We sell field equipment by catalogue to survey firms, agronomists and university labs, and they keep asking for a mapping aircraft that one person can carry into a field and fly. I'd like you to design a twin-motor fixed-wing mapping drone, about 1,500 a year. It's thrown by hand, because there's never a runway, and it lands on its belly or, if the field is bad, under a parachute. It has to stay up for an hour at about 60 km/h, on dry days up to 40 °C.

It must lift 0.9 kg of camera and parachute together and take off at no more than 6.5 kg. At that weight it has to survive a 3.8 g pull-up and a 6 g jerk when the parachute opens. Span no more than 2.2 m. It comes apart for the car without tools, and no packed piece may be longer than 1.5 m. Customers already own the battery: six cells, 22.2 V, 12 Ah, 70 × 192 × 56 mm, 1.67 kg, with an XT90 plug. The camera body is 62 × 56 × 44 mm, with four M3 holes at 52 × 44 mm and a 44 mm lens that sticks out 27 mm. It looks straight down, and swapping it for a heavier one mustn't upset the balance. I also want a way to cut all power from outside, without reaching past a propeller.

In house we do assembly, machining, laser and knife cutting, printing and some composite lay-up. Our suppliers cover moulding of every usual kind, castings, sheet metal, turned parts, springs, sewing, carbon stock and circuit boards, so pick whatever suits.

## Design

**What the throw and the landing decide**

I start at 6.5 kg. A 3.8 g pull-up asks 6.5 × 9.81 × 3.8 / 2 = 121 N of each wing, and the parachute's 6 g jerk is 380 N. I also need a low stalling speed, because an arm gives perhaps 8 m/s. With 0.52 m² of wing and a lift coefficient of 1.2, the aircraft stalls at 12.9 m/s when fully loaded. Two motors pulling an estimated 30 N each add about 9 m/s every second, so the missing 5 m/s takes half a second.

The motors could go on the fuselage, one at each end. A 279 mm propeller on the nose would then reach about 75 mm below the belly, so every landing could break it. Pushers behind the wing put the blades where the thrower's arm is. They also carry some 340 g of motors and propellers about 360 mm aft, which shifts the balance 25 mm. I put the motors ahead of the leading edge, 250 mm either side of the centre. The tips pass about 30 mm from the fuselage and, with the wings level, clear flat ground by 7 mm. The thrower holds that fuselage, so the autopilot keeps both motors stopped until it has felt the throw's push end, and for 0.3 s more. By then the aircraft is 2.4 m on and the hand is clear. It can also have dropped 0.44 m and be sinking at 2.9 m/s, which costs up to 1.5 m more in the half second to flying speed. In all that's 1.9 m, about the height of the hand, so a level throw can end on the ground. The throw has to rise at some 20°, which gives 2.7 m/s upward, and the launch test has to measure the loss of height that's left. A 12-inch propeller would reach 6 mm below the belly pad, so 11 inches it is.

A flying wing would pack smaller, but it tolerates little movement of the balance. I keep a tail, with about 0.11 m² of tailplane some 0.67 m behind the wing's quarter chord. That gives a tail volume of 0.53.

**A foam wing that can't carry its own bending**

At 1,500 a year, laid-up composite skins take too many hours, and they crack on stubble. Steam-moulded bead foam (EPO) of about 40 kg/m³ is light and forgiving, and it gives the finished skin straight from the tool. It asks for draft, 2° where the fit allows it, trailing edges 3.2 mm thick so that the beads fill, and pockets that open along the parting direction.

Foam alone won't hold the wing. With the lift centred 450 mm out, the moment at the centre is 121 × 0.45 = 54 N m, or about 2 MPa in a solid 35 mm root, several times what this foam bears. A carbon tube carries it instead: 13.85 mm outside, 12 mm inside and 1 m long. Its section modulus is 114 mm³, so it sees about 480 MPa with no help from the rear tube. A 12 mm tube with a 10 mm bore would see 620 MPa. Beyond x = 564 mm a thinner tube takes over. Even with the lift spread evenly to the tip, which overstates the load out there, the moment is 10.5 N m, on 58 mm³, or 180 MPa.

An 8 mm rear joiner, 105 mm behind the main one, fixes the incidence. Glass-filled nylon ribs at the joint hold both tubes in bosses and spread their load into the foam. They are injection moulded, because each combines a thin cup, two bosses and a connector seat.

To get the tubes into the wing I leave its underside open at the spar plane. The rear sleeve, the outer tube and the harness go in from below, the main joiner's sleeve slides in from the root, and a foam strip closes the gap.

**Apart without tools**

Each wing slides onto its joiners and clicks home on a 3 mm spring bolt of stainless steel. A ramped tongue on the wing's rib pushes the bolt back. To release the wing, you pull the grip 6 mm aft. The tailplane halves slide on a 6 mm joiner and snap into nylon connectors. Their hooks are reached from under the fin, so the fin comes off first. One thumb screw holds it.

A 12 N download at 160 mm puts 1.9 N m into the tail joiner, or 125 MPa. A 17 N gust on the fin acts 142 mm above its sleeve and gives 157 MPa in the spar.

**The box inside the fuselage**

Two foam half shells, with walls about 11 mm thick, close round a frame of 3 mm plywood. Moulded trays would need a tool each. Laser-cut ply needs none, and its tabs align the frame for gluing. The side frames stand 76 mm apart, which suits the 70 mm battery.

The camera sits at the balance point, 71 mm behind the leading edge, so a heavier one hardly moves the balance. Its lens ends 12 mm above the ground plane, inside a well in the belly. The battery slides along its floor to trim. Moving it 10 mm shifts the balance 3.5 mm, and the target is 75 mm behind the leading edge, at 28% of the mean chord.

The parachute leaves upward from behind the rear joiner. Its two webbing legs hold the aircraft 58 and 185 mm behind the leading edge, on either side of the balance point, so that it hangs level. Looped round the joiners, they would come loose whenever those are pulled out for the car, and with both legs forgotten the aircraft would fall. So each leg forks, and its ends are tied through slots in the two side frames, where they stay. Even with all 380 N on one end, the 10 mm webbing presses on the 3 mm plywood with 13 MPa, and the 117 mm² above the slot see 3.2 MPa in shear. A spring plate pushes the pack with 17 N, falling to 5 N over 65 mm. The lid's front hook takes about 5 N of that. On a 13 mm servo arm, with friction of 0.3, letting go needs 0.02 N m, and the servo has 0.15.

**Motors, surfaces and current**

The motors turn 595 rpm/V, which gives 0.016 N m per ampere, or 0.64 N m at 40 A. A laser-cut aluminium cross joins each motor to a plywood firewall with blind nuts, so the motor unscrews from the front. Air enters under the motor, passes the controller's fins and leaves through the nacelle's tail.

For the surfaces I take 100 km/h, full throw and a hinge-moment coefficient of 0.2 to 0.25:

- An aileron needs 0.14 N m. Its servo stalls at 0.34 N m, and a 29 mm horn on a 21 mm arm makes that 0.47.
- An elevator needs 0.05 N m against 0.2.
- The rudder needs 0.10 N m against 0.33.

The main lead runs from the battery through a loop plug in the right wall to the power board. The plug sits about 280 mm behind the propellers, and pulling it kills everything. Two fused branches go to the wings, through root connectors that carry power and signals together. The flight servos and the avionics have separate 5 V regulators, and the parachute servo has its own fuse on the avionics side.

**Building it and getting back in**

The trays and parachute bay go between the side frames, and the formers slot on from below. The slots for the parachute's legs are sanded round and the legs tied in; the canopy's lines are looped to them at the end. The frame lies in one shell and the other is glued over it. Camera, board and autopilot follow through the openings in the back. The wings are built separately, with tubes, harness and ribs first, then motors and ailerons. The loop plug goes in last. For service, the autopilot's tray unscrews from posts above the power board, and the controllers are reached from under the nacelles, once their glued covers are cut free.

**Check against the brief**

- Span 2.2 m: met, 1,952 mm.
- Longest packed piece 1.5 m: met. The fuselage with its pitot tube is 1,337 mm. The main joiner is 1 m long and sticks out on both sides unless it is pulled out. The parachute's legs stay tied to the frame.
- Take-off mass 6.5 kg with 0.9 kg of payload: met on my estimate. I expect 4.8 kg with the camera and parachute fitted, which weigh 0.38 kg, so 5.3 kg with the full payload, which one person can carry. To be weighed.
- One hour at 60 km/h: to be tested, with the flatter propeller. At 5.3 kg and a lift-to-drag ratio of 10, drag is 5.2 N and takes 87 W. At half efficiency, plus 10 W of electronics, that is 184 W. Using 80% of 266 Wh gives about 70 minutes.
- 3.8 g and 6 g at 6.5 kg: to be tested. The main joiner's 480 MPa is high enough that I want every tube proof-loaded by its supplier.
- Hand launch with a rising throw, and cooling at 40 °C: to be tested.
- Belly landing: provided for, to be tested.
- Parachute landing: missed on hard ground. A 1.8 m canopy should bring 6.5 kg down at about 7 m/s. On hard ground, stopping within the 12 mm under the lens would take 200 g, so a larger canopy and a deeper belly pad have to be worked out first.
- No tools: met for wings, tailplane and fin. The propellers stay on the wings; changing one takes a spanner.
- Battery and camera fit, and balance with a heavier camera: met. Both stand between frames 76 mm apart, the tray has the camera's four holes, and 0.52 kg more camera, 4 mm from the target, shifts the balance 0.4 mm.
- Power cut from outside: met, by the loop plug 280 mm behind the propellers.
- 1,500 a year: the processes suit it; not costed.

Some weak spots stay open. With 7 mm under the tips, a blade that stops upright can break on rough ground, or on flat ground once the aircraft leans 2°, so the blades must fold. A full pack could drive 48 A through a motor at launch, so the 40 A limit relies on the autopilot capping the throttle. If the cap fails, motor and controller can overheat in the foam, so the need for a limit that holds without it is missed. The propeller needs less pitch, chosen on a test stand to stay under 40 A at full throttle on a full pack; that costs top speed, and the stand must also show the 30 N that the launch counts on. The flight servos are glued in and must be cut out to replace them; they need screwed mounts. The joiners are a push fit in the fuselage's foam, which will wear and needs lined bores. Nothing is sealed against rain.

The model that follows doesn't yet have the flatter, folding propeller, the larger canopy or the deeper belly pad, and that holds up its release.

design.py (build123d, millimetres) builds the pieces and their assembly, and ends with product, the parts list, where each made piece names the folder of its shop programs. Its other words: bodies: what moves as one, the first standing still; joins: how the copies of a body hold; joints: a tree, each at 0 in the pose drawn; stops: copies that meet at the end of a range; loops: pins that close a linkage; springs: their two ends; cables: drawn only; order: each copy with the way it comes from, and how far; show: about six seconds of the product at work; yearly: how many are made in a year; spec: the ratings, loads, sizes and flows of such a product; drives: what moves each axis; tools: tool points with their payload; balances: it walks, flies, swims or balances. Part 1 of 3:

FILE: design.py
"""Twin-motor fixed-wing mapping drone. X runs along the right wing, Y forward from the wing's leading edge, Z up from the belly pad."""
import functools
import math
from dataclasses import dataclass

from build123d import *

SPAN, LENGTH, HEIGHT = 1952, 1287, 394
NOSE_Y = 378
TAIL_Y = NOSE_Y - LENGTH
DRAFT, FOAM_DRAFT = 1, 2
PLY, PLAY, SEAM = 3, 0.2, 0.3  # plywood; play in slots and sockets; gap round lids

# Fuselage rows: y, half width, keel, widest line, crown, fullness above and below (2 is an ellipse)
HULL = [(NOSE_Y, 4, 58, 62, 66, 2, 2), (375, 13, 50, 62, 74, 2, 2), (366, 25, 40, 64, 85, 2, 2), (347, 39, 29, 66, 100, 2, 2.1),
        (310, 54, 19, 71, 120, 2.1, 2.3), (250, 69, 11, 77, 145, 2.2, 2.6), (160, 80, 4, 85, 171, 2.3, 3), (60, 85, 2, 90, 186, 2.3, 3.5),
        (-60, 86, 2, 90, 191, 2.3, 3.9), (-200, 85, 2, 90, 186, 2.6, 4), (-300, 82, 4, 89, 177, 3.1, 4), (-400, 77, 10, 86, 166, 3.1, 4),
        (-500, 71, 17, 83, 153, 2.8, 4), (-600, 64, 25, 80, 139, 2.6, 3.8), (-700, 51, 36, 77, 124, 2.6, 3.2), (-800, 33, 48, 74, 109, 2.8, 2.8),
        (-865, 22, 55, 72, 95, 2.8, 2.6), (-895, 15, 59, 71, 87, 2.8, 2.4), (-905, 9, 63, 71, 81, 2.4, 2.2), (TAIL_Y, 3, 68, 71, 74, 2, 2)]
WALL = 11  # foam shell
WEBS_Y, WEB_T = (-352, -575), 10  # foam bulkheads in the tail cone
WEB_WINDOWS = ((55, 88), (33, 62))  # half width, and height over the boom's rods
PEGS = [(352, 44), (200, 13), (20, 8.5), (-130, 8.5), (-260, 9), (-460, 19.5), (-400, 160.5), (-620, 32.5), (-720, 46), (-835, 74)]  # y, z

# Wing, in a frame whose XY plane is the chord plane. Rows: x, leading edge, trailing edge, thickness, camber, height of the chord
WING_Z, INCIDENCE = 143, 2.5
WING = Pos(0, 0, WING_Z) * Rot(INCIDENCE, 0, 0)
EDGE_T = 3.2  # trailing edges are as thick as the foam needs to fill
ROOT = (0, -291, 34, 8, 0)
STUB_X, JOINT_X, BAND_X, BAND_Y = 100, 118, 142, -232  # the dark band: inner edge, joint, outer edge, rear end
NOTCH_Y = (-229.5, -222)  # notch in the joint, at the band's rear end
PANEL = [(110, *ROOT), (272, 0, -287, 34, 8, 0), (434, 0, -277, 32, 8, 0), (596, 0, -262, 30, 8, 0), (758, 0, -246, 28, 7.5, 0), (920, 0, -233, 26, 7, 0)]
PANEL_TIP = [PANEL[-1], (938, -2, -232, 25, 7, -0.5), (953, -12, -231, 21, 7, -3), (964, -34, -230, 15, 6, -6), (970, -70, -229, 10, 4, -8),
             (974, -125, -228, 6, 2, -10), (SPAN / 2, -180, -228, 3, 0.5, -11)]
STUB = [(30, 46, -297, 54, 19, 0), (44, 36, -296, 49, 16, 0), (58, 24, -295, 43, 12.5, 0), (72, 11, -293, 38, 10, 0), (86, 3, -292, 35, 8.5, 0), (STUB_X, *ROOT)]
MOTOR_X, NACELLE_Y = 250, 47
NACELLE = [(NACELLE_Y, 26, -26, 0, 24, 2.9, 3), (43, 29, -30, 0, 26, 2.7, 3), (28, 33, -35, 0, 29, 2.4, 3.4), (0, 37, -38, -2, 30, 2.1, 4),
           (-35, 38, -38, -5, 28, 1.9, 4), (-72, 36, -38, -6, 23, 1.8, 4), (-112, 32, -37, -4, 18, 2, 4), (-152, 22, -23, 0, 14, 2, 2.8), (-185, 7, -2, 4, 10, 2, 2)]
VENT, VENT_D = (253, -98), 11  # warm air leaves the controller's pocket through the wing's upper skin

# Spars, wing joint and the wing's inside
SPAR_Z = 7
MAIN_Y, MAIN_D, MAIN_L = -70, 14, 1000
REAR_Y, REAR_D, REAR_L = -175, 8, 600
END_FLOAT = 4  # beyond each end of a joiner or spar, so that the ribs always meet first
SLEEVE_END_X, SPAR_X = 564, (MAIN_L / 2 + END_FLOAT, 876)
GROUND = 0.15  # joiners and spars are ground this much under size, to slide or be glued in stock tubes
FOAM_GRIP = 0.95  # bores in the fuselage's foam, as a share of the joiners' size: a push fit keeps them centred while the surfaces go on
RIB_WEB, RIB_WALL, RIB_BOSS = 2, 1.6, 14  # the foam's tenon begins where the bosses end
PLUG_Y, PLUG_SCREWS, PLUG_PAD = -124, 33.3, 3.3  # D-sub shell A (IEC 60807-3): screw pitch, and half the distance between mated flanges
PLUG_FLANGE = (39.1, 12.5, 1)
BOLT_X, BOLT_Z, BOLT_D, BOLT_TRAVEL = 109, 4.5, 3, 6
BOLT_TIP_Y, BOLT_L, BOLT_THREAD, BOLT_LEAD_IN = -205, 46.5, 8, 0.5
GUIDE_Y = -209  # middle of the wall that guides the bolt's tip
TONGUE_Y, TONGUE, TONGUE_L, RAMP_L = GUIDE_Y + 3.2, (3.6, 9), 23, 10.5  # the tongue's ramp of 14 degrees pushes the bolt back as the wing goes home
BORE_END_Y = TONGUE_Y + 3.3
CLIP_Y, CLIP_T, CLIP_GROOVE_D, WASHER_T = GUIDE_Y - 1, 0.6, 2.3, 0.5  # DIN 6799 clip and the spring's washer
SPAR_COVER = [(120, -52), (120, -192), (330, -192), (400, -164), (643, -164), (643, -82), (890, -82), (890, -52)]
BAYS, BAY_Y = [(122, 200, 15), (210, 330, 15), (340, 480, 14), (490, 634, 12)], (-157, -86)  # hollows: from x, to x, ceiling

# Motor mount
FIREWALL_Y, FIREWALL_T, RECESS, RECESS_R = 14, 4, 40, 7
CROSS_T, CROSS_PITCH = 3, 29
NUT_FLANGE, NUT_BARREL = (9, 0.8), (4, 3.5)  # blind nuts in the firewall, so that the motor unscrews from the front
MOTOR_HOLES = [(9.5, 0), (-9.5, 0), (0, 12.5), (0, -12.5)]  # M3 pairs at 19 and 25 mm
MOTOR_D, MOTOR_L, PROP_SEAT, STUD_L = 35, 42, 46, 22
PROP_D, PROP_PITCH, PROP_HUB = 279, 178, 10  # 11 x 7 inches
ESC, PHASE_PITCH, ESC_Y, ESC_ROOF, ESC_LID_Z = (56, 26, 11), 7, -53, -9, -35
INLET_W, INLET_Z = 18, (-29, -17)  # ram air enters under the motor, where the phase leads turn aft
OUTLET, OUTLET_Y, OUTLET_ROOF = (24, 80), -140, -18  # and leaves through the nacelle's tail

# Tailplane, in a frame on its chord plane; fin, in a frame whose X is the height and whose -Z is the right side
TAIL_Z = 87
TAILPLANE_AT = Pos(0, 0, TAIL_Z)
TAIL_JOINT_X, TAIL_PLATE = 26, 2
TAILPLANE = [(58, -665, -864, 19, 0, 0), (296, -718, -864, 13, 0, 0)]
TAILPLANE_TIP = [TAILPLANE[-1], (305, -721, -864, 12, 0, 0), (312, -731, -864, 9, 0, 0), (316, -760, -864, 4, 0, 0)]
TAIL_SPAR_Y, TAIL_SPAR_D, TAIL_SPAR_L = -762, 6, 400
TAIL_HOOK_Y, TAIL_PLUG_Y, TAIL_PIN_Y = -702, -726, -798
FIN_AT = Rot(0, -90, 0)
FIN = [(200, -662, -879, 21, 0, 0), (372, -740, -885, 17, 0, 0)]
FIN_ROOT = [(84, -570, -874, 44, 0, 0), (104, -572, -875, 40, 0, 0), (124, -578, -876, 32, 0, 0), (144, -592, -877, 26, 0, 0), (160, -620, -877, 23, 0, 0), (176, -645, -878, 22, 0, 0), FIN[0]]
FIN_TIP = [FIN[-1], (383, -745, -886, 16, 0, 0), (390, -752, -886, 13, 0, 0), (HEIGHT, -764, -886, 7, 0, 0)]
SADDLE = Pos(0, -615, 120) * Rot(7, 0, 0)  # the fin's seat on the tail cone, from its front seam
SADDLE_L, LOCK_Y, FOOT_T = 262, -276, 3  # along the saddle
FIN_SPAR_Y, FIN_SPAR_Z, FIN_SOCKET_L = -776, (54, 344), 45
FIN_PLUG_Y, FIN_PLUG_Z = -748, 104
FIN_KEY, FIN_KEY_Y = (20, 24, 10), -22  # a tapered key under the saddle's front lines the fin up before its contacts meet
CONTACT, CONTACT_PITCH = (13, 4.6, 12), 4  # blocks of three sprung pins and of three flat pads

# Tail boom: two carbon rods tie the rear former to the lower of two plywood decks that hold the fin's sleeve
BOOM_Z, BOOM_RISE, STIFFENER_D = 60, 3, 4
BOOM = Pos(0, FIN_SPAR_Y, BOOM_Z) * Rot(-BOOM_RISE, 0, 0)
TAIL_DECK_W, TAIL_DECK_Y, UPPER_DECK_Z = 40, (-12, 40), 95
STIFFENER = ((15, TAIL_DECK_Y[0]), (66, 520))  # ends of the right rod, in the boom's plane
TAIL_DECKS = [BOOM * Pos(0, 0, -STIFFENER_D / 2 - PLY), Pos(0, FIN_SPAR_Y, UPPER_DECK_Z)]

# Hatch, covers and lids
HATCH_Y, HATCH_W, HATCH_LIP, HATCH_R = (-347, 64), 84, 7, 9  # the opening in the back, which hatch and parachute lid share
SPLIT_Y, LID_W = -45, 122  # the lid's sides bow out to this width
HATCH_MAGNET, MAGNET_T, LEDGE_L = (32, -33), 3, 20  # magnets on two ledges hold the hatch's rear end
SEAT = Pos(0, 0, 163) * Rot(2, 0, 0)  # the lip that the hatch lies on
LATCH_L, LATCH_W, LATCH_H, LATCH_TRAVEL = 28, 9, 13, 5
LATCH_PIN, LATCH_PIN_D, LATCH_SPRING_Z, SLIDER_L, SLIDER_T = (-10.5, -5.5), 2, -9, 13, 3.6
LATCHES = [Pos(0, HATCH_Y[1], 185.8) * Rot(-5, 0, 0) * Rot(0, 0, 90), Pos(0, HATCH_Y[0], 172.3) * Rot(6, 0, 0) * Rot(0, 0, -90)]
VENT_COVER, VENT_COVER_AT = (42, 43), Pos(0, 2, 190.2) * Rot(-2.6, 0, 0)
GNSS_COVER, GNSS_COVER_AT = (47, 95), Pos(0, -503, 153.3) * Rot(7.7, 0, 0)
VENT_CROWN, GNSS_CROWN = 120, 180  # radii across the back
COVER_DEPTH, COVER_WALL, GNSS_DEPTH = 7, 1.5, 17
NOSE_CUT = [(95, 102), (298, 73)]  # y, z of the nose cover's seat, which runs on level as the camera deck
DECK_Y, DECK_Z, MAGNET_X, MAGNET_D = 324, NOSE_CUT[1][1], 22, 10
DECK, DECK_TONGUE, FLIGHT_CAMERA, FLIGHT_CAMERA_Y = (60, 36), 18, 19, 350  # the lens stands in the nose's skin
PITOT_Y, PITOT_Z, PITOT_D, STATIC_BARB = (NOSE_Y - 30, NOSE_Y + 50), 62, 4, (5, 0, 0)  # the probe and its static holes stand ahead of the nose
BUSH_Y, BUSH_D = (360, 373), 6  # a rubber bush grips the probe; knocked in flush with the nose, the probe still ends ahead of the battery bay
LID_PAD_Y, LID_HOLLOW, SPINE_Y, SPINE_H = (-275, -235), 14, (-316, -50), 18  # the parachute presses on a pad of the lid, which a plywood spine stiffens
LANYARD_Y = -205  # eye in the spine
PAD_Y, PAD_W, PAD_T = (-240, 105), 74, 4
WELL, WELL_R = (60, 52), 4  # camera well, through which a driver reaches the camera's screws

# Plywood frame and what it carries
FRAME_X, FRAME_Y, FRAME_LOW, FRAME_TOP = 38, (-345, 270), 29, 144  # inner face of the side frames
FRAME_KEEL = [(110, FRAME_LOW), (FRAME_Y[1], FRAME_LOW + 3)]  # their lower edge rises with the nose
FLOOR_Z = 36
FORMERS = {"front": (88, 76, 11, 49), "middle": (-158, 77, 9, 42), "rear": (-340, 72, 14, 39)}  # y, half width, underside, corner radius
FLOOR_Y, FLOOR_TABS, CAMERA_TABS, TAB_L = (-39, 295), (-20, 55, 170, 254), (-70, -185, -300), 20
BATTERY, BATTERY_Y, STRAPS_Y, STRAP_W = (70, 192, 56), 75, (10, 125, 228), 20
TAPE, TAPE_X = (16, 320, 2), 27  # hook-and-loop tape keeps the battery where it was set for balance
BOARD, BOARD_R, BOARD_Y, BOARD_HOLES, BOARD_T, STANDOFF_L, POST_L = (70, 76), 3, -142, (62, 68), 1.6, 8, 50
TRAY_Z = FLOOR_Z + PLY + STANDOFF_L + BOARD_T + POST_L  # the autopilot's tray unscrews from posts over the board
XT90, XT60 = (21, 10, 16, 10.9, 6.3), (16, 8, 12, 7.2, 4.5)  # sockets: width, depth, height, pitch, holes in the board
BATTERY_SOCKET, BRANCH_SOCKETS = (0, 30), [(26, 14), (-26, 14)]  # on the board
AUTOPILOT_HEADER, SERVO_HEADER, RELEASE_HEADER = (-11, -32), (11, -31), (-22, -32)
CAMERA_Y, CAMERA_HOLES, LENS_D = -71, (52, 44), 44
AUTOPILOT_Y, RECEIVER_Y, RADIO_Y, RADIO_Z, AIRSPEED_Y = -140, -275, -240, 126, 200
ANTENNA_D, ANTENNAS_Z = 6, ((24, 134), (39, 119))  # upright in the two foam bulkheads, away from battery and power leads
SWITCH, SWITCH_D, SWITCH_L = (82, -260, 116), 9, 18  # arming switch in the right wall, under the wing and far behind the propeller
ISOLATOR, ISOLATOR_PLATE, ISOLATOR_SCREWS = (72, -215, 95), (58, 30), 30  # the loop plug beside it breaks the main lead
CHUTE_SERVO_Y, CHUTE_SERVO_Z, HOOK_Y = -38.5, 152, (-60.5, -54.5, -47.5)  # the release arm; back, throat and tip of the lid's hook
CHUTE_BAY_Y, CHUTE_PLAY, EJECTOR_Z, EJECTOR_STROKE = (-323, -193), 8, 76, (-2, 65)
EJECTOR_TAB_X, EJECTOR_TAB_W = 22, 8
BAY_WALL_Z, BAY_WALL_TABS, BAY_WALLS_Y = (FLOOR_Z + PLY, 150), (85, 125), (CHUTE_BAY_Y[0] - PLY / 2, CHUTE_BAY_Y[1] + PLY / 2)
CHUTE_Y, CHUTE = sum(CHUTE_BAY_Y) / 2, (2 * FRAME_X - CHUTE_PLAY, CHUTE_BAY_Y[1] - CHUTE_BAY_Y[0] - CHUTE_PLAY)
BRIDLE_SLOTS, BRIDLE_SLOT = ((-57.9, 122), (-184.5, 108)), (11, 5)  # y, z of the slots in the side frames that hold the parachute's legs; their size


# ---------------------------------------------------------------- outer bodies
def eased(rows, count, weight=3.0, crowd=0.1):
    """Rows at gentle steps, crowded toward the ends, on curves that pass through the given ones without overshoot."""
    steps = [math.hypot(b[0] - a[0], weight * max(abs(v - u) for u, v in zip(a[1:5], b[1:5]))) for a, b in zip(rows, rows[1:])]
    rates = [[(v - u) / h for u, v in zip(a, b)] for a, b, h in zip(rows, rows[1:], steps)]
    slopes = [rates[0], *([2 * p * q / (p + q) if p * q > 0 else 0 for p, q in zip(a, b)] for a, b in zip(rates, rates[1:])), rates[-1]]
    out = []
    for i in range(count):
        share = i / (count - 1)
        s, k = sum(steps) * (share - crowd * math.sin(2 * math.pi * share)), 0
        while k < len(steps) - 1 and s > steps[k]:
            s, k = s - steps[k], k + 1
        t, h = s / steps[k], steps[k]
        out.append([(1 + 2 * t) * (1 - t) ** 2 * a + t * (1 - t) ** 2 * h * p + t * t * (3 - 2 * t) * b + t * t * (t - 1) * h * q
                    for a, b, p, q in zip(rows[k], rows[k + 1], slopes[k], slopes[k + 1])])
    return out


def oval(y, half, keel, mid, crown, above, below):
    """One closed section of the fuselage or a nacelle."""
    points = []
    for k in range(24):
        turn = math.radians(210 + 15 * k)
        c, s = math.cos(turn), math.sin(turn)
        power, high = (above, crown - mid) if s > 0 else (below, mid - keel)
        reach = (abs(c) ** power + abs(s) ** power) ** (-1 / power)
        points.append(Vector(half * reach * c, y, mid + high * reach * s))
    return Wire([Edge.make_spline(points, periodic=True, parameters=list(range(25)))])


def foil_z(row, y, side):
    """Height of a section's upper (1) or lower (-1) skin at y: a NACA four-digit section with a blunt trailing edge."""
    lead, trail, thick, camber, lift = row
    u = max((lead - y) / (lead - trail), 0)
    half = 5 * thick * (0.2969 * math.sqrt(u) - 0.126 * u - 0.3516 * u ** 2 + 0.2843 * u ** 3 - 0.1036 * u ** 4) + u * EDGE_T / 2
    return lift + camber * (1 - ((u - 0.4) / (0.4 if u < 0.4 else 0.6)) ** 2) + side * half


def row_at(rows, x):
    a, b = next((a, b) for a, b in zip(rows, rows[1:]) if min(a[0], b[0]) <= x <= max(a[0], b[0]))
    return [u + (v - u) * (x - a[0]) / (b[0] - a[0]) for u, v in zip(a[1:], b[1:])]


def skin_z(rows, x, y, side):
    return foil_z(row_at(rows, x), y, side)


def foil(x, *row, inset=0.0, end=None):
    """An aerofoil across X; with inset, that much inside its skin and cut off at y = end."""
    lead, end = row[0], row[1] if end is None else end
    points = []
    for k in range(-12, 13):
        y, side = lead + (end - lead) * (k / 12) ** 2, math.copysign(1, k)
        inward = Vector(0, (foil_z(row, y + 0.01, side) - foil_z(row, y - 0.01, side)) * side, -0.02 * side).normalized() if k else Vector(0, -1, 0)
        points.append(Vector(x, y + inset * inward.Y * (abs(k) < 12), foil_z(row, y, side) + inset * inward.Z))
    return Wire([Edge.make_spline(points, parameters=list(range(25))), Edge.make_line(points[-1], points[0])])


def aerofoil_body(rows, *ends):
    """A lifting surface along X, with its rounded tip or flared root."""
    with BuildPart() as surface:
        for stretch in (rows, *(eased(end, 12, 0.4, 0) for end in ends)):
            loft([Face(foil(*row)) for row in stretch])
    return surface.part


@functools.cache
def hull():
    return Solid.make_loft([oval(*row) for row in eased(HULL, 36)])


@functools.cache
def nacelle():
    return Pos(MOTOR_X, 0, 0) * Solid.make_loft([oval(*row) for row in eased(NACELLE, 16)])


# ---------------------------------------------------------------- plain features and places
def block(x, y, z):
    """A box between two values on each axis."""
    return Solid.make_box(*(abs(b - a) for a, b in (x, y, z)), Plane((min(x), min(y), min(z))))


def rod(a, b, d, d_end=None):
    way = Vector(b) - Vector(a)
    plane = Plane(Vector(a), z_dir=way)
    return Solid.make_cone(d / 2, d_end / 2, way.length, plane) if d_end else Solid.make_cylinder(d / 2, way.length, plane)


def outline(at, size, z, r=0.0):
    with BuildSketch() as sketch:
        with Locations(at):
            RectangleRounded(*size, r) if r else Rectangle(*size)
    return sketch.face().outer_wire().moved(Pos(0, 0, z))


def drafted(at, size, z0, z1, r=0.0, draft=DRAFT):
    """A pad or pocket along Z that has its size at z0 and narrows toward z1."""
    lean = abs(z1 - z0) * math.tan(math.radians(draft))
    return Solid.make_loft([outline(at, size, z0, r), outline(at, [v - 2 * lean for v in size], z1, r and max(r - lean, 0.3))], ruled=True)


def prism(points, plane, start, end, r=0.0):
    with BuildPart() as part:
        with BuildSketch(plane.offset(start)) as sketch:
            Polygon(*points, align=None)
            if r:
                fillet(sketch.vertices(), r)
        extrude(amount=end - start, dir=plane.z_dir)
    return part.part


def tube(d, bore, length):
    """Along Z from 0, with a lead-in at both ends."""
    with BuildPart() as part:
        Cylinder(d / 2, length, align=(Align.CENTER, Align.CENTER, Align.MIN))
        chamfer(part.edges(), min(0.4, (d - bore) / 10, length / 10))
        if bore:
            Hole(bore / 2)
    return part.part


def place(origin, x=(1, 0, 0), z=(0, 0, 1)):
    return Plane(Vector(origin), x_dir=x, z_dir=z).location


def spanwise(x, y, z, way=1):
    """A place whose own Z runs along the span and whose own X points forward."""
    return place((x, y, z), (0, 1, 0), (way, 0, 0))


def flipped(v):
    return Vector(-Vector(v).X, Vector(v).Y, Vector(v).Z)


def left(at):
    """The same place on the left side, for a piece that is symmetric about its own XZ plane."""
    plane = Plane(at)
    return place(flipped(plane.origin), flipped(plane.x_dir), flipped(plane.z_dir))


def both(*places):
    return [*places, *map(left, places)]


def point(at, x=0.0, y=0.0, z=0.0):
    return (at * Pos(x, y, z)).position


def grid(pitch):
    return [(i * pitch[0] / 2, k * pitch[1] / 2) for i in (1, -1) for k in (1, -1)]


def middle(ends):
    return sum(ends) / 2


def extent(ends):
    return abs(ends[1] - ends[0])


def left_hand(right):
    with BuildPart() as part:
        mirror(right, about=Plane.YZ)
    return part.part


DOWN = Rot(180, 0, 0)


# ---------------------------------------------------------------- control surfaces and their linkages
@dataclass(frozen=True)
class Servo:
    """The output's axis is Z and the arm's middle plane z = 0; the case lies below, its long end toward +X."""
    length: float
    width: float
    height: float
    holes: tuple  # in the arm

    @property
    def mid(self):
        return (self.length - self.width) / 2


SERVO_17, SERVO_12, SERVO_9 = Servo(28, 13, 30, (14, 21)), Servo(23, 12, 24, (13,)), Servo(23, 12, 24, (13,))
EAR_Z, EAR_L = (-14, -12), 5
LINK, ROD_X, ROD_D, ROD_BEND, ROD_LEG, ROD_L = 74, 5, 2, 4, 9, 80  # servo ahead of the hinge; the rod beside horn and arm
HORN_Y, HORN_H, HORN_SCREWS, HORN_BASE, HORN_T, BACKING_T, TANG = -16, 14, 10, 2, 3, 1.2, 4.5
HORN_FOOT, HORN_HEEL, BACKING, POST_D = (22, 17), -6.5, (9, 17), 5  # the long foot spreads the rod's moment on the foam
HINGE_W, LEAF_L, KNUCKLE_D, HINGE_GAP, END_GAP = 10, 13, 3, 1, 3


@dataclass(frozen=True, eq=False)
class Control:
    """A hinged surface, in the frame of its wing, tailplane or fin. Servo and horn lie on the -Z side."""
    parent: Location
    rows: list
    span: tuple
    line: tuple  # y of the hinge at both ends
    side: int  # the skin that the hinges are let into
    hinges: tuple
    horn_x: float
    throw: float
    grip: float  # foam that is left if both skins are spot-faced for the horn
    servo: Servo
    arm: float
    screwed: bool = False  # the horn has a backing plate; else its tang is glued in

    def at(self, x):
        """A frame on the hinge's axis, X along it."""
        a, b = (Vector(u, y, skin_z(self.rows, u, y, self.side) - self.side * KNUCKLE_D / 2) for u, y in zip(self.span, self.line))
        along = (b - a).normalized()
        return place(a + (b - a) * ((x - a.X) / (b.X - a.X)), along, along.cross(Vector(0, 1, 0)))

    def skin(self, x, y, side):
        """Height of a skin over the hinge's axis, y ahead of it."""
        origin = self.at(x).position
        return skin_z(self.rows, x, origin.Y + y, side) - origin.Z

    def leaf(self, x, way):
        """A hinge's leaf, forward (1) or aft (-1), lying along the skin."""
        rise = self.skin(x, way * LEAF_L, self.side) - self.side * KNUCKLE_D / 2
        return self.at(x) * place((0, 0, 0), (0, way * LEAF_L, rise), (0, -way * rise * self.side, LEAF_L * self.side))

    @functools.cached_property
    def links(self):
        """The places of the linkage's pieces."""
        seat = middle([self.skin(self.horn_x, HORN_Y, side) for side in (1, -1)]) - self.grip / 2
        axis = self.skin(self.horn_x, LINK + self.servo.mid, -1) + self.servo.width / 2 + 0.5
        eye, pin, across = Vector(0, 0, seat - HORN_H), Vector(0, LINK, axis - self.arm), Vector(1, 0, 0)
        clamp, backing = place(pin, pin - eye, across), place((0, HORN_Y, seat + self.grip), (0, 1, 0))
        places = {"horn": place((0, HORN_Y, seat), (0, 1, 0), (0, 0, -1)), "backing": backing,
                  "screw a": backing * Pos(0, HORN_SCREWS / 2, BACKING_T), "screw b": backing * Pos(0, -HORN_SCREWS / 2, BACKING_T),
                  "servo": spanwise(0, LINK, axis), "arm": place((0, LINK, axis), (0, 0, -1), across),
                  "rod": place(eye + across * ROD_X, pin - eye, across), "keeper": spanwise(-HORN_T / 2 - PLAY, 0, eye.Z, -1),
                  "clamp": clamp, "grub": clamp * Pos(0, 0, ROD_X + ROD_D / 2 + 3), "nut": clamp * Pos(0, 0, -1.2) * DOWN, "hinge": spanwise(0, 0, 0)}
        return {name: self.at(self.horn_x) * at for name, at in places.items()}

    def hinge_seats(self, way):
        notches = [self.at(x) * block((-HINGE_W / 2 - 0.5, HINGE_W / 2 + 0.5), (-2, 2), (-2 * self.side, 9 * self.side)) for x in self.hinges]
        return notches + [self.leaf(x, way) * block((0, LEAF_L + SEAM), (-HINGE_W / 2 - SEAM, HINGE_W / 2 + SEAM), (-0.5, 6)) for x in self.hinges]

    def cut_outs(self, inner_gap=END_GAP):
        """What the fixed surface loses: the moving surface's room, the hinges' seats, the servo's pocket and the arm's well."""
        servo, at = self.servo, self.links["servo"]
        case, deep = (-servo.width / 2 - PLAY, servo.length - servo.width / 2 + PLAY), (-40, servo.width / 2)
        return [self.at(self.span[0]) * block((-inner_gap, extent(self.span) + END_GAP), (-150, HINGE_GAP / 2), (-60, 60)), *self.hinge_seats(1),
                at * block(case, deep, (-servo.height - 4 - PLAY, -4)),
                at * block((case[0] - EAR_L, case[1] + EAR_L), deep, (EAR_Z[0] - 0.5, EAR_Z[1] + 0.5)),
                at * block((-14, 14), deep, (-4.5, 9))]

    def surface(self, body):
        """The moving surface, bevelled for its throw."""
        bevel = 30 * math.tan(math.radians(self.throw + 3))
        section = [(-HINGE_GAP / 2, 30 * self.side), (-HINGE_GAP / 2, 0), (-HINGE_GAP / 2 - bevel, -30 * self.side), (-150, -30 * self.side), (-150, 30 * self.side)]
        with BuildPart() as part:
            add(body)
            add(self.at(self.span[0]) * prism(section, Plane.YZ, 0, extent(self.span)), mode=Mode.INTERSECT)
            add(self.hinge_seats(-1), mode=Mode.SUBTRACT)
            seat, spot = (drafted((x, 0), [v + 2 * SEAM for v in size], 0, 8, 3 * self.screwed, -FOAM_DRAFT) for x, size in ((HORN_HEEL * self.screwed, HORN_FOOT), (0, BACKING)))
            add(self.links["horn"] * seat, mode=Mode.SUBTRACT)
            add(self.links["horn"] * block((0, 12), (-HORN_T / 2 - 0.1, HORN_T / 2 + 0.1), (0.5, 8)), mode=Mode.SUBTRACT)
            if self.screwed:
                add([self.links["backing"] * spot, *[self.links[name] * rod((0, 0, 0), (0, 0, -20), POST_D + 0.1) for name in ("screw a", "screw b")]], mode=Mode.SUBTRACT)
            else:
                add(self.links["horn"] * block((-4.6, 4.6), (-HORN_T / 2 - 0.05, HORN_T / 2 + 0.05), (-TANG, 1)), mode=Mode.SUBTRACT)
        return part.part


AILERON = Control(WING, PANEL, (556, 904), (-187, -187), 1, (659, 799), 685, 20, 13, SERVO_17, 21, screwed=True)
ELEVATOR = Control(TAILPLANE_AT, [(0, *TAILPLANE[0][1:]), *TAILPLANE], (35, 232), (-810, -810), -1, (66, 205), 115, 20, 7, SERVO_12, 13)
RUDDER = Control(FIN_AT, FIN_ROOT + FIN[1:], (122, 305), (-810, -815), -1, (150, 282), 178, 25, 11, SERVO_17, 14)
CONTROLS = {"right aileron": (AILERON, 1), "left aileron": (AILERON, -1), "right elevator": (ELEVATOR, 1), "left elevator": (ELEVATOR, -1), "rudder": (RUDDER, 1)}


def sided(at, side):
    return at if side > 0 else left(at)


def linkage(*names, of=(AILERON, ELEVATOR, RUDDER)):
    return [sided(control.parent * control.links[name], side) for control, side in CONTROLS.values() if control in of for name in names]


def leaves(way):
    return [sided(control.parent * control.leaf(x, way), side) for control, side in CONTROLS.values() for x in control.hinges]


# ---------------------------------------------------------------- wing
FIREWALL_AT = place((MOTOR_X, FIREWALL_Y, 0), (0, 0, 1), (0, 1, 0))  # its own Z is the thrust line, its own X points up
MOTOR_AT = WING * FIREWALL_AT * Pos(0, 0, CROSS_T)
TENON_X = JOINT_X + RIB_BOSS
LEAD_Y = AILERON.line[0] + LINK + SERVO_17.mid
SERVO_PLUG = (8, 2.8, 14)  # three pins at 2.54 mm
LEAD_SLOT_X, LEAD_PLUG = 600, (622, LEAD_Y + 1.6, -1)  # the aileron servo's plug lies in a slot that is open underneath


def band(x0, inset0, x1, inset1):
    """A length of the root section as far back as the band reaches, set in from the skin."""
    return Solid.make_loft([foil(x, *ROOT, inset=inset, end=BAND_Y + inset) for x, inset in ((x0, inset0), (x1, inset1))], ruled=True)


def motor_recess(reach=NACELLE_Y):
    """The motor's recess, the nuts' pockets, and the air passages under and behind the firewall."""
    with BuildPart() as room:
        add(drafted((0, 0), (RECESS, RECESS), -FIREWALL_T, reach, RECESS_R, -0.5))
        add(drafted((-6, 0), (26, 16), 0, -24, 4))
        add(drafted((middle(INLET_Z), 0), (extent(INLET_Z), INLET_W), -18, reach, 3, -0.5))
        add([rod((x, y, 0), (x, y, -FIREWALL_T - 3), NUT_FLANGE[0] + 0.4) for x, y in grid((CROSS_PITCH, CROSS_PITCH))])
    return FIREWALL_AT * room.part


def controller_pocket():
    return drafted((MOTOR_X, ESC_Y), (32, 108), ESC_ROOF, -50, 5, -FOAM_DRAFT)


@functools.cache
def panel():
    return aerofoil_body(PANEL, PANEL_TIP)


@functools.cache
def wing_blank():
    """Wing and spar cover as one."""
    with BuildPart() as wing:
        add(panel())
        add(nacelle())
        root = [(100, 20), (100, -320), (JOINT_X + SEAM, -320), (JOINT_X + SEAM, BAND_Y - PLAY), (BAND_X, BAND_Y - PLAY), (BAND_X, 20)]
        add(prism(root, Plane.XY, -40, 40), mode=Mode.SUBTRACT)
        add(band(TENON_X, RIB_WALL + 0.25, BAND_X + 3, RIB_WALL))
        add([rod((JOINT_X, y, SPAR_Z), (end, y, SPAR_Z), d + 0.1) for y, d, end in
             ((MAIN_Y, MAIN_D + 2, SLEEVE_END_X), (MAIN_Y, MAIN_D - GROUND, SPAR_X[1] + END_FLOAT), (REAR_Y, REAR_D + 2, REAR_L / 2 + END_FLOAT))], mode=Mode.SUBTRACT)
        add([drafted((middle((x0, x1)), middle(BAY_Y)), (x1 - x0, extent(BAY_Y)), SPAR_Z, z, 6, FOAM_DRAFT) for x0, x1, top in BAYS for z in (top, 0.5)], mode=Mode.SUBTRACT)
        add(block((BAYS[0][1] - 8, BAYS[1][0] + 8), (PLUG_Y - 18, PLUG_Y + 22), (2, 12)), mode=Mode.SUBTRACT)  # cable ways
        add(block((BAYS[1][1] - 8, AILERON.horn_x - 30), (LEAD_Y - 5.5, LEAD_Y + 5.5), (1.5, SPAR_Z + 1)), mode=Mode.SUBTRACT)
        add(block((LEAD_SLOT_X, AILERON.horn_x - 30), (LEAD_Y - 3, LEAD_Y + 3), (-20, 2)), mode=Mode.SUBTRACT)
        add(motor_recess(), mode=Mode.SUBTRACT)
        add(controller_pocket(), mode=Mode.SUBTRACT)
        add(drafted((MOTOR_X, OUTLET_Y), OUTLET, OUTLET_ROOF, -50, 4, -FOAM_DRAFT), mode=Mode.SUBTRACT)
        add(drafted((MOTOR_X, ESC_Y), (42.6, 118.6), ESC_LID_Z, -50, 6, -FOAM_DRAFT), mode=Mode.SUBTRACT)
        add([rod((*VENT, 10), (*VENT, 30), VENT_D - 1, VENT_D), drafted((MOTOR_X, VENT[1] + 1), (24, 19), ESC_ROOF - 1, 2, 4, FOAM_DRAFT)], mode=Mode.SUBTRACT)
    return wing.part


@functools.cache
def make_right_wing():
    with BuildPart() as wing:
        add(wing_blank())
        add(prism(SPAR_COVER, Plane.XY, -60, SPAR_Z, 5), mode=Mode.SUBTRACT)
        add(AILERON.cut_outs(), mode=Mode.SUBTRACT)
    return wing.part


@functools.cache
def make_right_spar_cover():
    with BuildPart() as cover:
        add(wing_blank())
        add(prism(SPAR_COVER, Plane.XY, -60, SPAR_Z, 5), mode=Mode.INTERSECT)
    return cover.part


@functools.cache
def make_right_aileron():
    return AILERON.surface(panel())


def plug_recess(way):
    """The wing's plug is screwed in from the joint face, and draws out that way on its leads."""
    return spanwise(JOINT_X, PLUG_Y, SPAR_Z, way) * drafted((0, 0), [v + 0.8 for v in PLUG_FLANGE[:2]], 0, PLUG_PAD + PLUG_FLANGE[2], 1)


def root_rib(way, rim_x):
    """A nylon cup over the foam's end, open outboard (1) or inboard (-1), with the joiners' bosses and the plug's seat."""
    face = spanwise(JOINT_X, 0, SPAR_Z, way)  # its own Z points into the cup
    with BuildPart() as rib:
        add(band(JOINT_X, 0.4, rim_x, 0))
        add(band(JOINT_X + way * RIB_WEB, RIB_WALL + 0.37, rim_x + way, RIB_WALL - 0.02), mode=Mode.SUBTRACT)
        for y, d in ((MAIN_Y, MAIN_D), (REAR_Y, REAR_D)):
            add(face * rod((y, 0, 1), (y, 0, RIB_BOSS), d + 4, d + 3.6))
            fillet([edge for edge in rib.edges(Select.NEW) if (edge.bounding_box().center() - point(face, y, 0, RIB_WEB)).length < 1], RIB_WEB / 4)
            add([face * rod((y, 0, 0), (y, 0, RIB_BOSS), d, d + 0.25), face * rod((y, 0, 0), (y, 0, 1), d + 1.6, d - 0.4)], mode=Mode.SUBTRACT)
        seat = PLUG_PAD + PLUG_FLANGE[2]
        add(face * drafted((PLUG_Y, 0), [v + 4.6 for v in PLUG_FLANGE[:2]], 1, seat + RIB_WEB, 2.5))
        for y in (PLUG_Y - PLUG_SCREWS / 2, PLUG_Y + PLUG_SCREWS / 2):
            add(face * rod((y, 0, seat), (y, 0, RIB_BOSS), 6.4, 6.2))
            add(face * rod((y, 0, seat), (y, 0, RIB_BOSS), 2.3, 2.5), mode=Mode.SUBTRACT)
        add([plug_recess(way), face * drafted((PLUG_Y, 0), (26, 10.2), seat, seat + 3, 2, -DRAFT)], mode=Mode.SUBTRACT)
        add(block((JOINT_X, JOINT_X + way * 1.5), NOTCH_Y, (foil_z(ROOT, NOTCH_Y[1], 1) - 2, 30)), mode=Mode.SUBTRACT)
        add([face * drafted((y, 0), (1.5, high), 1, 8) for y, high in ((-30, 14), (-92, 24), (-156, 20))])  # stiffeners
    return rib.part


def bolt_bore():
    return rod((BOLT_X, BAND_Y - 2, BOLT_Z), (BOLT_X, BORE_END_Y, BOLT_Z), BOLT_D + PLAY)


@functools.cache
def make_right_wing_rib(drilled=True):
    with BuildPart() as rib:
        add(root_rib(1, BAND_X))
        tongue, (thick, high) = spanwise(JOINT_X, TONGUE_Y, BOLT_Z, -1), TONGUE  # takes the bolt
        steps = [((0, 0), TONGUE, 0), ((0, 0), (thick - 0.3, high - 0.4), TONGUE_L - RAMP_L), ((thick / 2 - 0.55, 0), (0.55, high - 2), TONGUE_L)]
        add(tongue * Solid.make_loft([outline(*step) for step in steps], ruled=True))
        if drilled:
            add(bolt_bore(), mode=Mode.SUBTRACT)
    return rib.part


@functools.cache
def make_right_stub_rib(drilled=True):
    face = spanwise(JOINT_X, 0, BOLT_Z, -1)
    with BuildPart() as rib:
        add(root_rib(-1, STUB_X))
        add(face * drafted((GUIDE_Y, 0), (2.1, 12), 1, RIB_BOSS, draft=0.6))  # the bolt's guide and its stop
        add(face * drafted((CLIP_Y - CLIP_T - WASHER_T - BOLT_TRAVEL - 1, 0), (2, 6), 1, 6.5))
        add(face * drafted((TONGUE_Y, 0), [v + 2 * SEAM for v in TONGUE], 0, RIB_WEB), mode=Mode.SUBTRACT)
        if drilled:
            add(bolt_bore(), mode=Mode.SUBTRACT)
    return rib.part


GRIP_Y, GRIP_HOLE, GRIP_THREAD = BAND_Y - SEAM, (2.5, 22.5), (10, 20.5)  # the plain shank ahead of the thread takes a knock on the grip


def make_bolt_grip(tapped=True):
    """The pale end of the root section. X runs forward from its front face, on the bolt's axis."""
    def skin(y, side, inset=0.0):
        return (y - GRIP_Y, foil_z(ROOT, y, side) - BOLT_Z - side * inset)

    half = (JOINT_X - STUB_X) / 2 - 0.4
    ridge = [skin(-240, 1), skin(-240.5, 1, -1.2), skin(-242, 1, -1.2), skin(-244, 1)]  # for the thumb
    with BuildPart() as grip:
        with BuildSketch(Plane.XZ):
            Polygon(skin(GRIP_Y, -1), skin(GRIP_Y, 1), *ridge, skin(ROOT[1], 1), skin(ROOT[1], -1), align=None)
        extrude(amount=half, both=True, taper=DRAFT)
        for way in (1, -1):
            with BuildSketch(Plane.XZ.offset(way * half)):
                Polygon(skin(GRIP_Y - 2, -1, 1.8), skin(GRIP_Y - 2, 1, 1.8), skin(-281, 1, 1.8), skin(-281, -1, 1.8), align=None)
            extrude(amount=-way * (half - 1), taper=DRAFT, mode=Mode.SUBTRACT)
        add(rod((-1, 0, 0), (-GRIP_HOLE[1] - 2, 0, 0), 2 * BOLT_D))
        add(rod((1, 0, 0), (-GRIP_HOLE[1], 0, 0), GRIP_HOLE[0]), mode=Mode.SUBTRACT)
        if tapped:
            add(rod((1, 0, 0), (-GRIP_THREAD[1], 0, 0), BOLT_D), mode=Mode.SUBTRACT)
    return grip.part


def make_wing_bolt():
    """Along Z from its threaded end to its tip"""
    groove = BOLT_L - (BOLT_TIP_Y - CLIP_Y)
    r, neck = BOLT_D / 2, CLIP_GROOVE_D / 2
    with BuildPart() as bolt:
        with BuildSketch(Plane.XZ):
            Polygon((0, 0), (r - 0.4, 0), (r, 0.4), (r, BOLT_THREAD), (neck, BOLT_THREAD), (neck, BOLT_THREAD + 1.2), (r, BOLT_THREAD + 1.2),
                    (r, groove - CLIP_T - 0.05), (neck, groove - CLIP_T - 0.05), (neck, groove), (r, groove), (r, BOLT_L - BOLT_LEAD_IN), (r - BOLT_LEAD_IN, BOLT_L), (0, BOLT_L), align=None)
        revolve(axis=Axis.Z)
    return bolt.part


def make_firewall():
    with BuildPart() as firewall:
        with BuildSketch():
            RectangleRounded(RECESS - PLAY, RECESS - PLAY, RECESS_R)
            Circle(5, mode=Mode.SUBTRACT)
            with Locations(*grid((CROSS_PITCH, CROSS_PITCH))):
                Circle(NUT_BARREL[0] / 2, mode=Mode.SUBTRACT)
            with Locations((-RECESS / 2, 0)):
                RectangleRounded(18, 14, 2, mode=Mode.SUBTRACT)  # phase leads and cooling air
        extrude(amount=FIREWALL_T)
    return firewall.part


def make_motor_cross(countersunk=True):
    with BuildPart() as cross:
        with BuildSketch():
            RectangleRounded(31, 37, 6)
            for angle in (45, -45):
                SlotCenterToCenter(CROSS_PITCH * math.sqrt(2), 9, rotation=angle)
            Circle(4, mode=Mode.SUBTRACT)
            with Locations(*grid((CROSS_PITCH, CROSS_PITCH))):
                Circle(1.6, mode=Mode.SUBTRACT)
        extrude(amount=CROSS_T)
        if countersunk:
            with Locations(*[Pos(x, y) * DOWN for x, y in MOTOR_HOLES]):
                CounterSinkHole(1.6, 3.4, counter_sink_angle=90)
    return cross.part


ESC_LID, ESC_SLOTS, ESC_SLOT = (42, 118), (-50, -40, -30), (20, 4)


def make_controller_cover():
    with BuildPart() as cover:
        with BuildSketch():
            RectangleRounded(*ESC_LID, 6)
            with Locations(*[(0, y) for y in ESC_SLOTS]):
                SlotCenterToCenter(*ESC_SLOT, mode=Mode.SUBTRACT)
        extrude(amount=1)
    return cover.part


# ---------------------------------------------------------------- linkage pieces
def horn_blade(foot):
    """Leans forward from z = foot, so that its eye lies over the hinge."""
    with BuildPart() as blade:
        with BuildSketch(Plane.XZ) as side:
            Polygon((-4.4, foot), (4.4, foot), (4.4, HORN_BASE), (-HORN_Y + 3.2, HORN_H - 3.5), (-HORN_Y + 3.2, HORN_H + 3.2), (-HORN_Y - 4, HORN_H + 3.2), (-4.4, 4), align=None)
            fillet([v for v in side.vertices() if v.Y > 8], 3)
        extrude(amount=HORN_T / 2, both=True)
    return blade.part


def horn_eye():
    return rod((-HORN_Y, -HORN_T, HORN_H), (-HORN_Y, HORN_T, HORN_H), ROD_D + PLAY)


def make_aileron_horn(drilled=True):
    with BuildPart() as horn:
        add(horn_blade(1))
        add(drafted((0, 0), (60, HORN_T), 0, 20, draft=0.6), mode=Mode.INTERSECT)
        add(drafted((HORN_HEEL, 0), HORN_FOOT, 0, HORN_BASE, 3))
        for y in (HORN_SCREWS / 2, -HORN_SCREWS / 2):  # posts through the foam, on which the screws clamp the backing plate
            add(rod((0, y, 0), (0, y, -AILERON.grip), POST_D, POST_D - 0.3))
            add(rod((0, y, HORN_BASE), (0, y, -AILERON.grip), 1.5, 1.8), mode=Mode.SUBTRACT)
        if drilled:
            add(horn_eye(), mode=Mode.SUBTRACT)
    return horn.part


def make_tail_horn():
    with BuildPart() as horn:
        add(horn_blade(-TANG))
        with BuildSketch(Plane.XZ):
            Rectangle(HORN_FOOT[0], HORN_BASE - 0.2, align=(Align.CENTER, Align.MIN))
        extrude(amount=HORN_FOOT[1] / 2, both=True, taper=0.6)
        add(horn_eye(), mode=Mode.SUBTRACT)
    return horn.part


def make_backing_plate():
    with BuildPart() as plate:
        add(drafted((0, 0), BACKING, 0, BACKING_T, 3))
        with Locations((0, HORN_SCREWS / 2), (0, -HORN_SCREWS / 2)):
            Hole(1.2)
    return plate.part


def make_pushrod():
    with BuildPart() as pushrod:
        with BuildLine(Plane.XZ):
            FilletPolyline((0, -ROD_LEG), (0, 0), (ROD_L, 0), radius=ROD_BEND)
        with BuildSketch(Plane.XY.offset(-ROD_LEG)):
            Circle(ROD_D / 2)
        sweep()
    return pushrod.part


# ---------------------------------------------------------------- tail
TAIL_JOINT = TAILPLANE_AT * spanwise(TAIL_JOINT_X, 0, 0)
TAIL_PLATE_Y, LUG_Y, CATCH_DEPTH = (-809, -690), (-829, -811), 15
CONTACT_SEAT, CONTACT_WINDOW = CONTACT[0] / 2 + 0.1, [v + 0.1 for v in CONTACT[:2]]


def tail_root(x0, x1, inset=0.0):
    return Solid.make_loft([foil(x, *TAILPLANE[0][1:], inset=inset) for x in (x0, x1)], ruled=True)


@functools.cache
def tailplane():
    return aerofoil_body(TAILPLANE, TAILPLANE_TIP) + tail_root(TAIL_JOINT_X + TAIL_PLATE, TAILPLANE[0][0])


def groove(x, y, d):
    """A round-bottomed groove along X that opens toward -Z."""
    return rod((x[0], y, 0), (x[1], y, 0), d) + block(x, (y - d / 2, y + d / 2), (-60, 0))


@functools.cache
def make_right_tailplane():
    with BuildPart() as half:
        add(tailplane())
        add(ELEVATOR.cut_outs(inner_gap=30), mode=Mode.SUBTRACT)
        add(groove((0, TAIL_SPAR_L / 2 + END_FLOAT), TAIL_SPAR_Y, TAIL_SPAR_D + 2.1), mode=Mode.SUBTRACT)
        add(block((0, TAIL_JOINT_X + 18), (TAIL_PLUG_Y - CONTACT_SEAT, TAIL_PLUG_Y + CONTACT_SEAT), (-20, CONTACT[1] / 2)), mode=Mode.SUBTRACT)
        add(block((TAIL_JOINT_X + 17, ELEVATOR.horn_x - 20), (TAIL_PLUG_Y - 2, TAIL_PLUG_Y + 2), (-20, CONTACT[1] / 2)), mode=Mode.SUBTRACT)
    return half.part


@functools.cache
def make_right_elevator():
    return ELEVATOR.surface(tailplane())


def make_tail_rib():
    """Closes a tailplane half."""
    with BuildPart() as rib:
        add(drafted((middle(TAIL_PLATE_Y), 0), (extent(TAIL_PLATE_Y), 12), 0, TAIL_PLATE, 2))
        hook = [(0.6, 0), (0.8, -CATCH_DEPTH - SEAM), (1.5, -CATCH_DEPTH - SEAM), (1.48, -16), (0.4, -21), (-0.7, -21), (-1.1, 0)]
        add(prism([(TAIL_HOOK_Y + x, z) for x, z in hook], Plane.XZ, -4, 4) & drafted((TAIL_HOOK_Y, 0), (10, 6.4), 0, -22, draft=0.6))
        add(block((TAIL_HOOK_Y + 0.6, TAIL_HOOK_Y + 3), (-3.4, 3.4), (0, TAIL_PLATE)), mode=Mode.SUBTRACT)  # window under the barb
        add([rod((TAIL_PIN_Y, 0, 0), (TAIL_PIN_Y, 0, -4), 3, 2.85), rod((TAIL_PIN_Y, 0, -4), (TAIL_PIN_Y, 0, -4.6), 2.85, 1.8)])  # sets the incidence
        with Locations((TAIL_SPAR_Y, 0, 0)), Locations(DOWN):
            CounterSinkHole((TAIL_SPAR_D - GROUND + PLAY) / 2, TAIL_SPAR_D / 2 + 0.6, counter_sink_angle=90)
        with Locations((TAIL_PLUG_Y, 0)):
            Box(*CONTACT_WINDOW, 10, mode=Mode.SUBTRACT)
    return rib.part


def make_tail_connector():
    """Lies in the fuselage's socket; its two rear lugs guard the foam beside the elevator's root."""
    with BuildPart() as connector:
        add(drafted((middle(TAIL_PLATE_Y) - 2, 0), (extent(TAIL_PLATE_Y) + 4, 12), 0, -TAIL_PLATE, 2))
        add(drafted((middle(LUG_Y), 0), (extent(LUG_Y), 18), 0, -TAIL_PLATE))
        for y in (7.8, -7.8):
            steps = [((LUG_Y[1] - 6, y), (3, 1.9), -14), ((middle(LUG_Y), y), (extent(LUG_Y), 2.4), 0), ((middle(LUG_Y), y), (extent(LUG_Y) - 1, 2.1), 7)]
            add(Solid.make_loft([outline(*step) for step in steps], ruled=True))
        add(drafted((TAIL_HOOK_Y - 0.7, 0), (7, 11), -1, -CATCH_DEPTH))
        add(drafted((TAIL_HOOK_Y - 0.7, 0), (3.4, 7.2), 0, -CATCH_DEPTH, draft=0.6), mode=Mode.SUBTRACT)
        add(rod((TAIL_SPAR_Y, 0, -1), (TAIL_SPAR_Y, 0, -10), 10, 9.6))
        add([rod((TAIL_SPAR_Y, 0, 0), (TAIL_SPAR_Y, 0, -10), TAIL_SPAR_D + 0.2, TAIL_SPAR_D), rod((TAIL_SPAR_Y, 0, 0), (TAIL_SPAR_Y, 0, -0.7), TAIL_SPAR_D + 1.4, TAIL_SPAR_D)], mode=Mode.SUBTRACT)
        with Locations((TAIL_PIN_Y, 0)):
            Hole(1.6)
        with Locations((TAIL_PLUG_Y, 0)):
            Box(*CONTACT_WINDOW, 10, mode=Mode.SUBTRACT)
    return connector.part


def lug_notch(side):
    """The open corner above the connector's lug."""
    corner = [(60, LUG_Y[1] + 0.3), (25, LUG_Y[1] + 0.3), (11.5, LUG_Y[1] - 4), (11.5, LUG_Y[1] - 8), (25, LUG_Y[0] - 0.5), (60, LUG_Y[0] - 0.5)]
    return prism([(side * x, y) for x, y in corner], Plane.XY, TAIL_Z - 9.2, 120)


@functools.cache
def fin_body():
    return aerofoil_body(FIN, FIN_ROOT, FIN_TIP)


def fin_key(play=0.0):
    return SADDLE * drafted((0, FIN_KEY_Y), [v + play for v in FIN_KEY[:2]], 1, -FIN_KEY[2] - 5 * play, 4, 5)


@functools.cache
def make_fin():
    """With the saddle that continues the tail cone's back."""
    into = FIN_AT.inverse()
    with BuildPart() as fin:
        add(into * (hull() & SADDLE * block((-80, 80), (-SADDLE_L + 4, 5), (-5, 60))))
        add(fin_body())
        add(into * SADDLE * block((-80, 80), (-400, 60), (0, 400)), mode=Mode.INTERSECT)
        add(into * block((-80, 80), (SADDLE.position.Y - SEAM, 0), (0, 400)), mode=Mode.SUBTRACT)
        add(into * fin_key())
        add([into * lug_notch(side) for side in (1, -1)], mode=Mode.SUBTRACT)
        add(RUDDER.cut_outs(), mode=Mode.SUBTRACT)
        add(groove(FIN_SPAR_Z, FIN_SPAR_Y, TAIL_SPAR_D - GROUND + 0.1), mode=Mode.SUBTRACT)
        lead_way = [(80, -CONTACT_SEAT), (122, -CONTACT_SEAT), (RUDDER.horn_x - 32, 13), (RUDDER.horn_x - 32, 21), (122, CONTACT_SEAT), (80, CONTACT_SEAT)]
        add(prism([(x, FIN_PLUG_Y + y) for x, y in lead_way], Plane.XY, -60, CONTACT[1] / 2), mode=Mode.SUBTRACT)
    return fin.part


def make_rudder():
    return RUDDER.surface(fin_body())

def foot_outline(grow=0.0):
    with BuildSketch() as foot:
        corners = [(7, 44), (7, 17), (10, 13), (8, 8), (11.5, 2), (9, -7), (3, -13)]
        Polygon(*[(-x - grow, y + grow * math.copysign(1, y)) for x, y in corners], *[(x + grow, y + grow * math.copysign(1, y)) for x, y in corners[::-1]], align=None)
        fillet(foot.vertices(), 1.5)
    return foot.sketch


def make_fin_foot():
    """Glued under the fin's saddle; the thumb screw passes through its origin."""
    with BuildPart() as foot:
        extrude(foot_outline(), amount=FOOT_T)
        Hole(1.65)
    return foot.part


INSERT = (4, 6)


def lock_insert():
    with BuildPart() as insert:
        add(rod((0, 0, 0), (0, 0, -INSERT[1]), INSERT[0]))
        Hole(1.5)
    return insert.part


def make_tail_lock():
    """Moulded round the thumb screw's knurled insert, and trapped between the shells by its flange"""
    with BuildPart() as lock:
        add(rod((0, 0, -8), (0, 0, 0), 8.8, 8.5))
        add(drafted((0, 5), (16, 24), -10, -8, 3))
        CounterBoreHole(1.7, INSERT[0] / 2, INSERT[1])
    return lock.part


# ---------------------------------------------------------------- fuselage
LOCK_AT = SADDLE * Pos(0, LOCK_Y, -FOOT_T)
STIFFENER_WAY = Vector(STIFFENER[1]) - Vector(STIFFENER[0])
STIFFENER_AT = BOOM * place(STIFFENER[0], (0, 0, 1), STIFFENER_WAY)
ISOLATOR_AT = spanwise(*ISOLATOR)  # the plate's inner face
KEEPER = (12, 30)
KEEPER_AT = Pos(1.6 + KEEPER[0] / 2, 0, -7.4)


@functools.cache
def room():
    """The fuselage's inside, from well ahead of the battery to the tailplane."""
    rows = [(y, half - WALL, keel + WALL, mid, crown - WALL, above, below) for y, half, keel, mid, crown, above, below in HULL if -700 <= y <= 310]
    return Solid.make_loft([oval(*row) for row in eased(rows, 16, crowd=0)])


@functools.cache
def fuselage_skin():
    """The right half, with the wing's stub, its tenon and the dorsal fillet."""
    with BuildPart() as skin:
        add(hull())
        add(WING * aerofoil_body(STUB))
        add(WING * band(STUB_X - 3, RIB_WALL, JOINT_X - RIB_BOSS, RIB_WALL + 0.2))
        add(FIN_AT * fin_body() & block((-50, 50), (SADDLE.position.Y, 0), (100, 200)))
        add(block((0, 200), (-1000, 500), (-10, 300)), mode=Mode.INTERSECT)
    return skin.part


def nose_region(gap=0.0):
    (y0, z0), (y1, z1) = NOSE_CUT
    return prism([(y0 + gap, z0), (y1, z1), (NOSE_Y + 10, z1), (NOSE_Y + 10, 205), (y0 + gap, 205)], Plane.YZ, -100, 100)


def seat_z(y):
    return SEAT.position.Z + y * math.tan(math.radians(SEAT.orientation.X))


def hatch_region(gap=0.0, z=(0, 40)):
    """Over the seat, within the outline of hatch and lid."""
    half, rear, front = HATCH_W / 2 + gap, HATCH_Y[0] - gap, HATCH_Y[1] + gap
    with BuildPart() as region:
        with BuildSketch(Plane.XY.offset(120)) as plan:
            with BuildLine():
                Polyline((half, SPLIT_Y), (half, front), (-half, front), (-half, SPLIT_Y))
                Line((half, rear), (-half, rear))
                for side in (1, -1):
                    ThreePointArc((side * half, SPLIT_Y), (side * (LID_W / 2 + gap), middle((SPLIT_Y, rear))), (side * half, rear))
            make_face()
            fillet([v for v in plan.vertices() if abs(v.Y - SPLIT_Y) > 1], HATCH_R + gap / 2)
        extrude(amount=85)
        add(SEAT * block((-80, 80), (-400, 100), z), mode=Mode.INTERSECT)
    return region.part


def hatch_opening():
    """Within the lip, which leaves a ledge for the magnet; the parachute's way is clear."""
    x, y = HATCH_MAGNET
    with BuildPart() as opening:
        add(hatch_region(-HATCH_LIP, (-12, 2)))
        add(SEAT * block((-5, FRAME_X + PLY + PLAY), (CHUTE_BAY_Y[0] - 9, CHUTE_Y), (-12, 2)))
        add(SEAT * block((x - 8, 80), (y - LEDGE_L / 2, y + LEDGE_L / 2), (-20, 0)), mode=Mode.SUBTRACT)
        add(SEAT * rod((x, y, -MAGNET_T), (x, y, 1), MAGNET_D + 0.1))
        add(SEAT * block((x - 10, x), (y - MAGNET_D / 2 - 0.1, y + MAGNET_D / 2 + 0.1), (-MAGNET_T, 1)))
    return opening.part


def cover_seat(at, size):
    return at * drafted((0, 0), [v + PLAY for v in size], -COVER_DEPTH, 6, 6, -DRAFT)


def former_outline(y, half, low, r):
    with BuildSketch() as former:
        with Locations((0, low)):
            Rectangle(2 * half, 84 - low, align=(Align.CENTER, Align.MIN))
        fillet(former.vertices().group_by(Axis.Y)[0], r)
    return former.sketch


def former_at(name):
    return place((0, FORMERS[name][0] + PLY / 2, 0), z=(0, -1, 0))
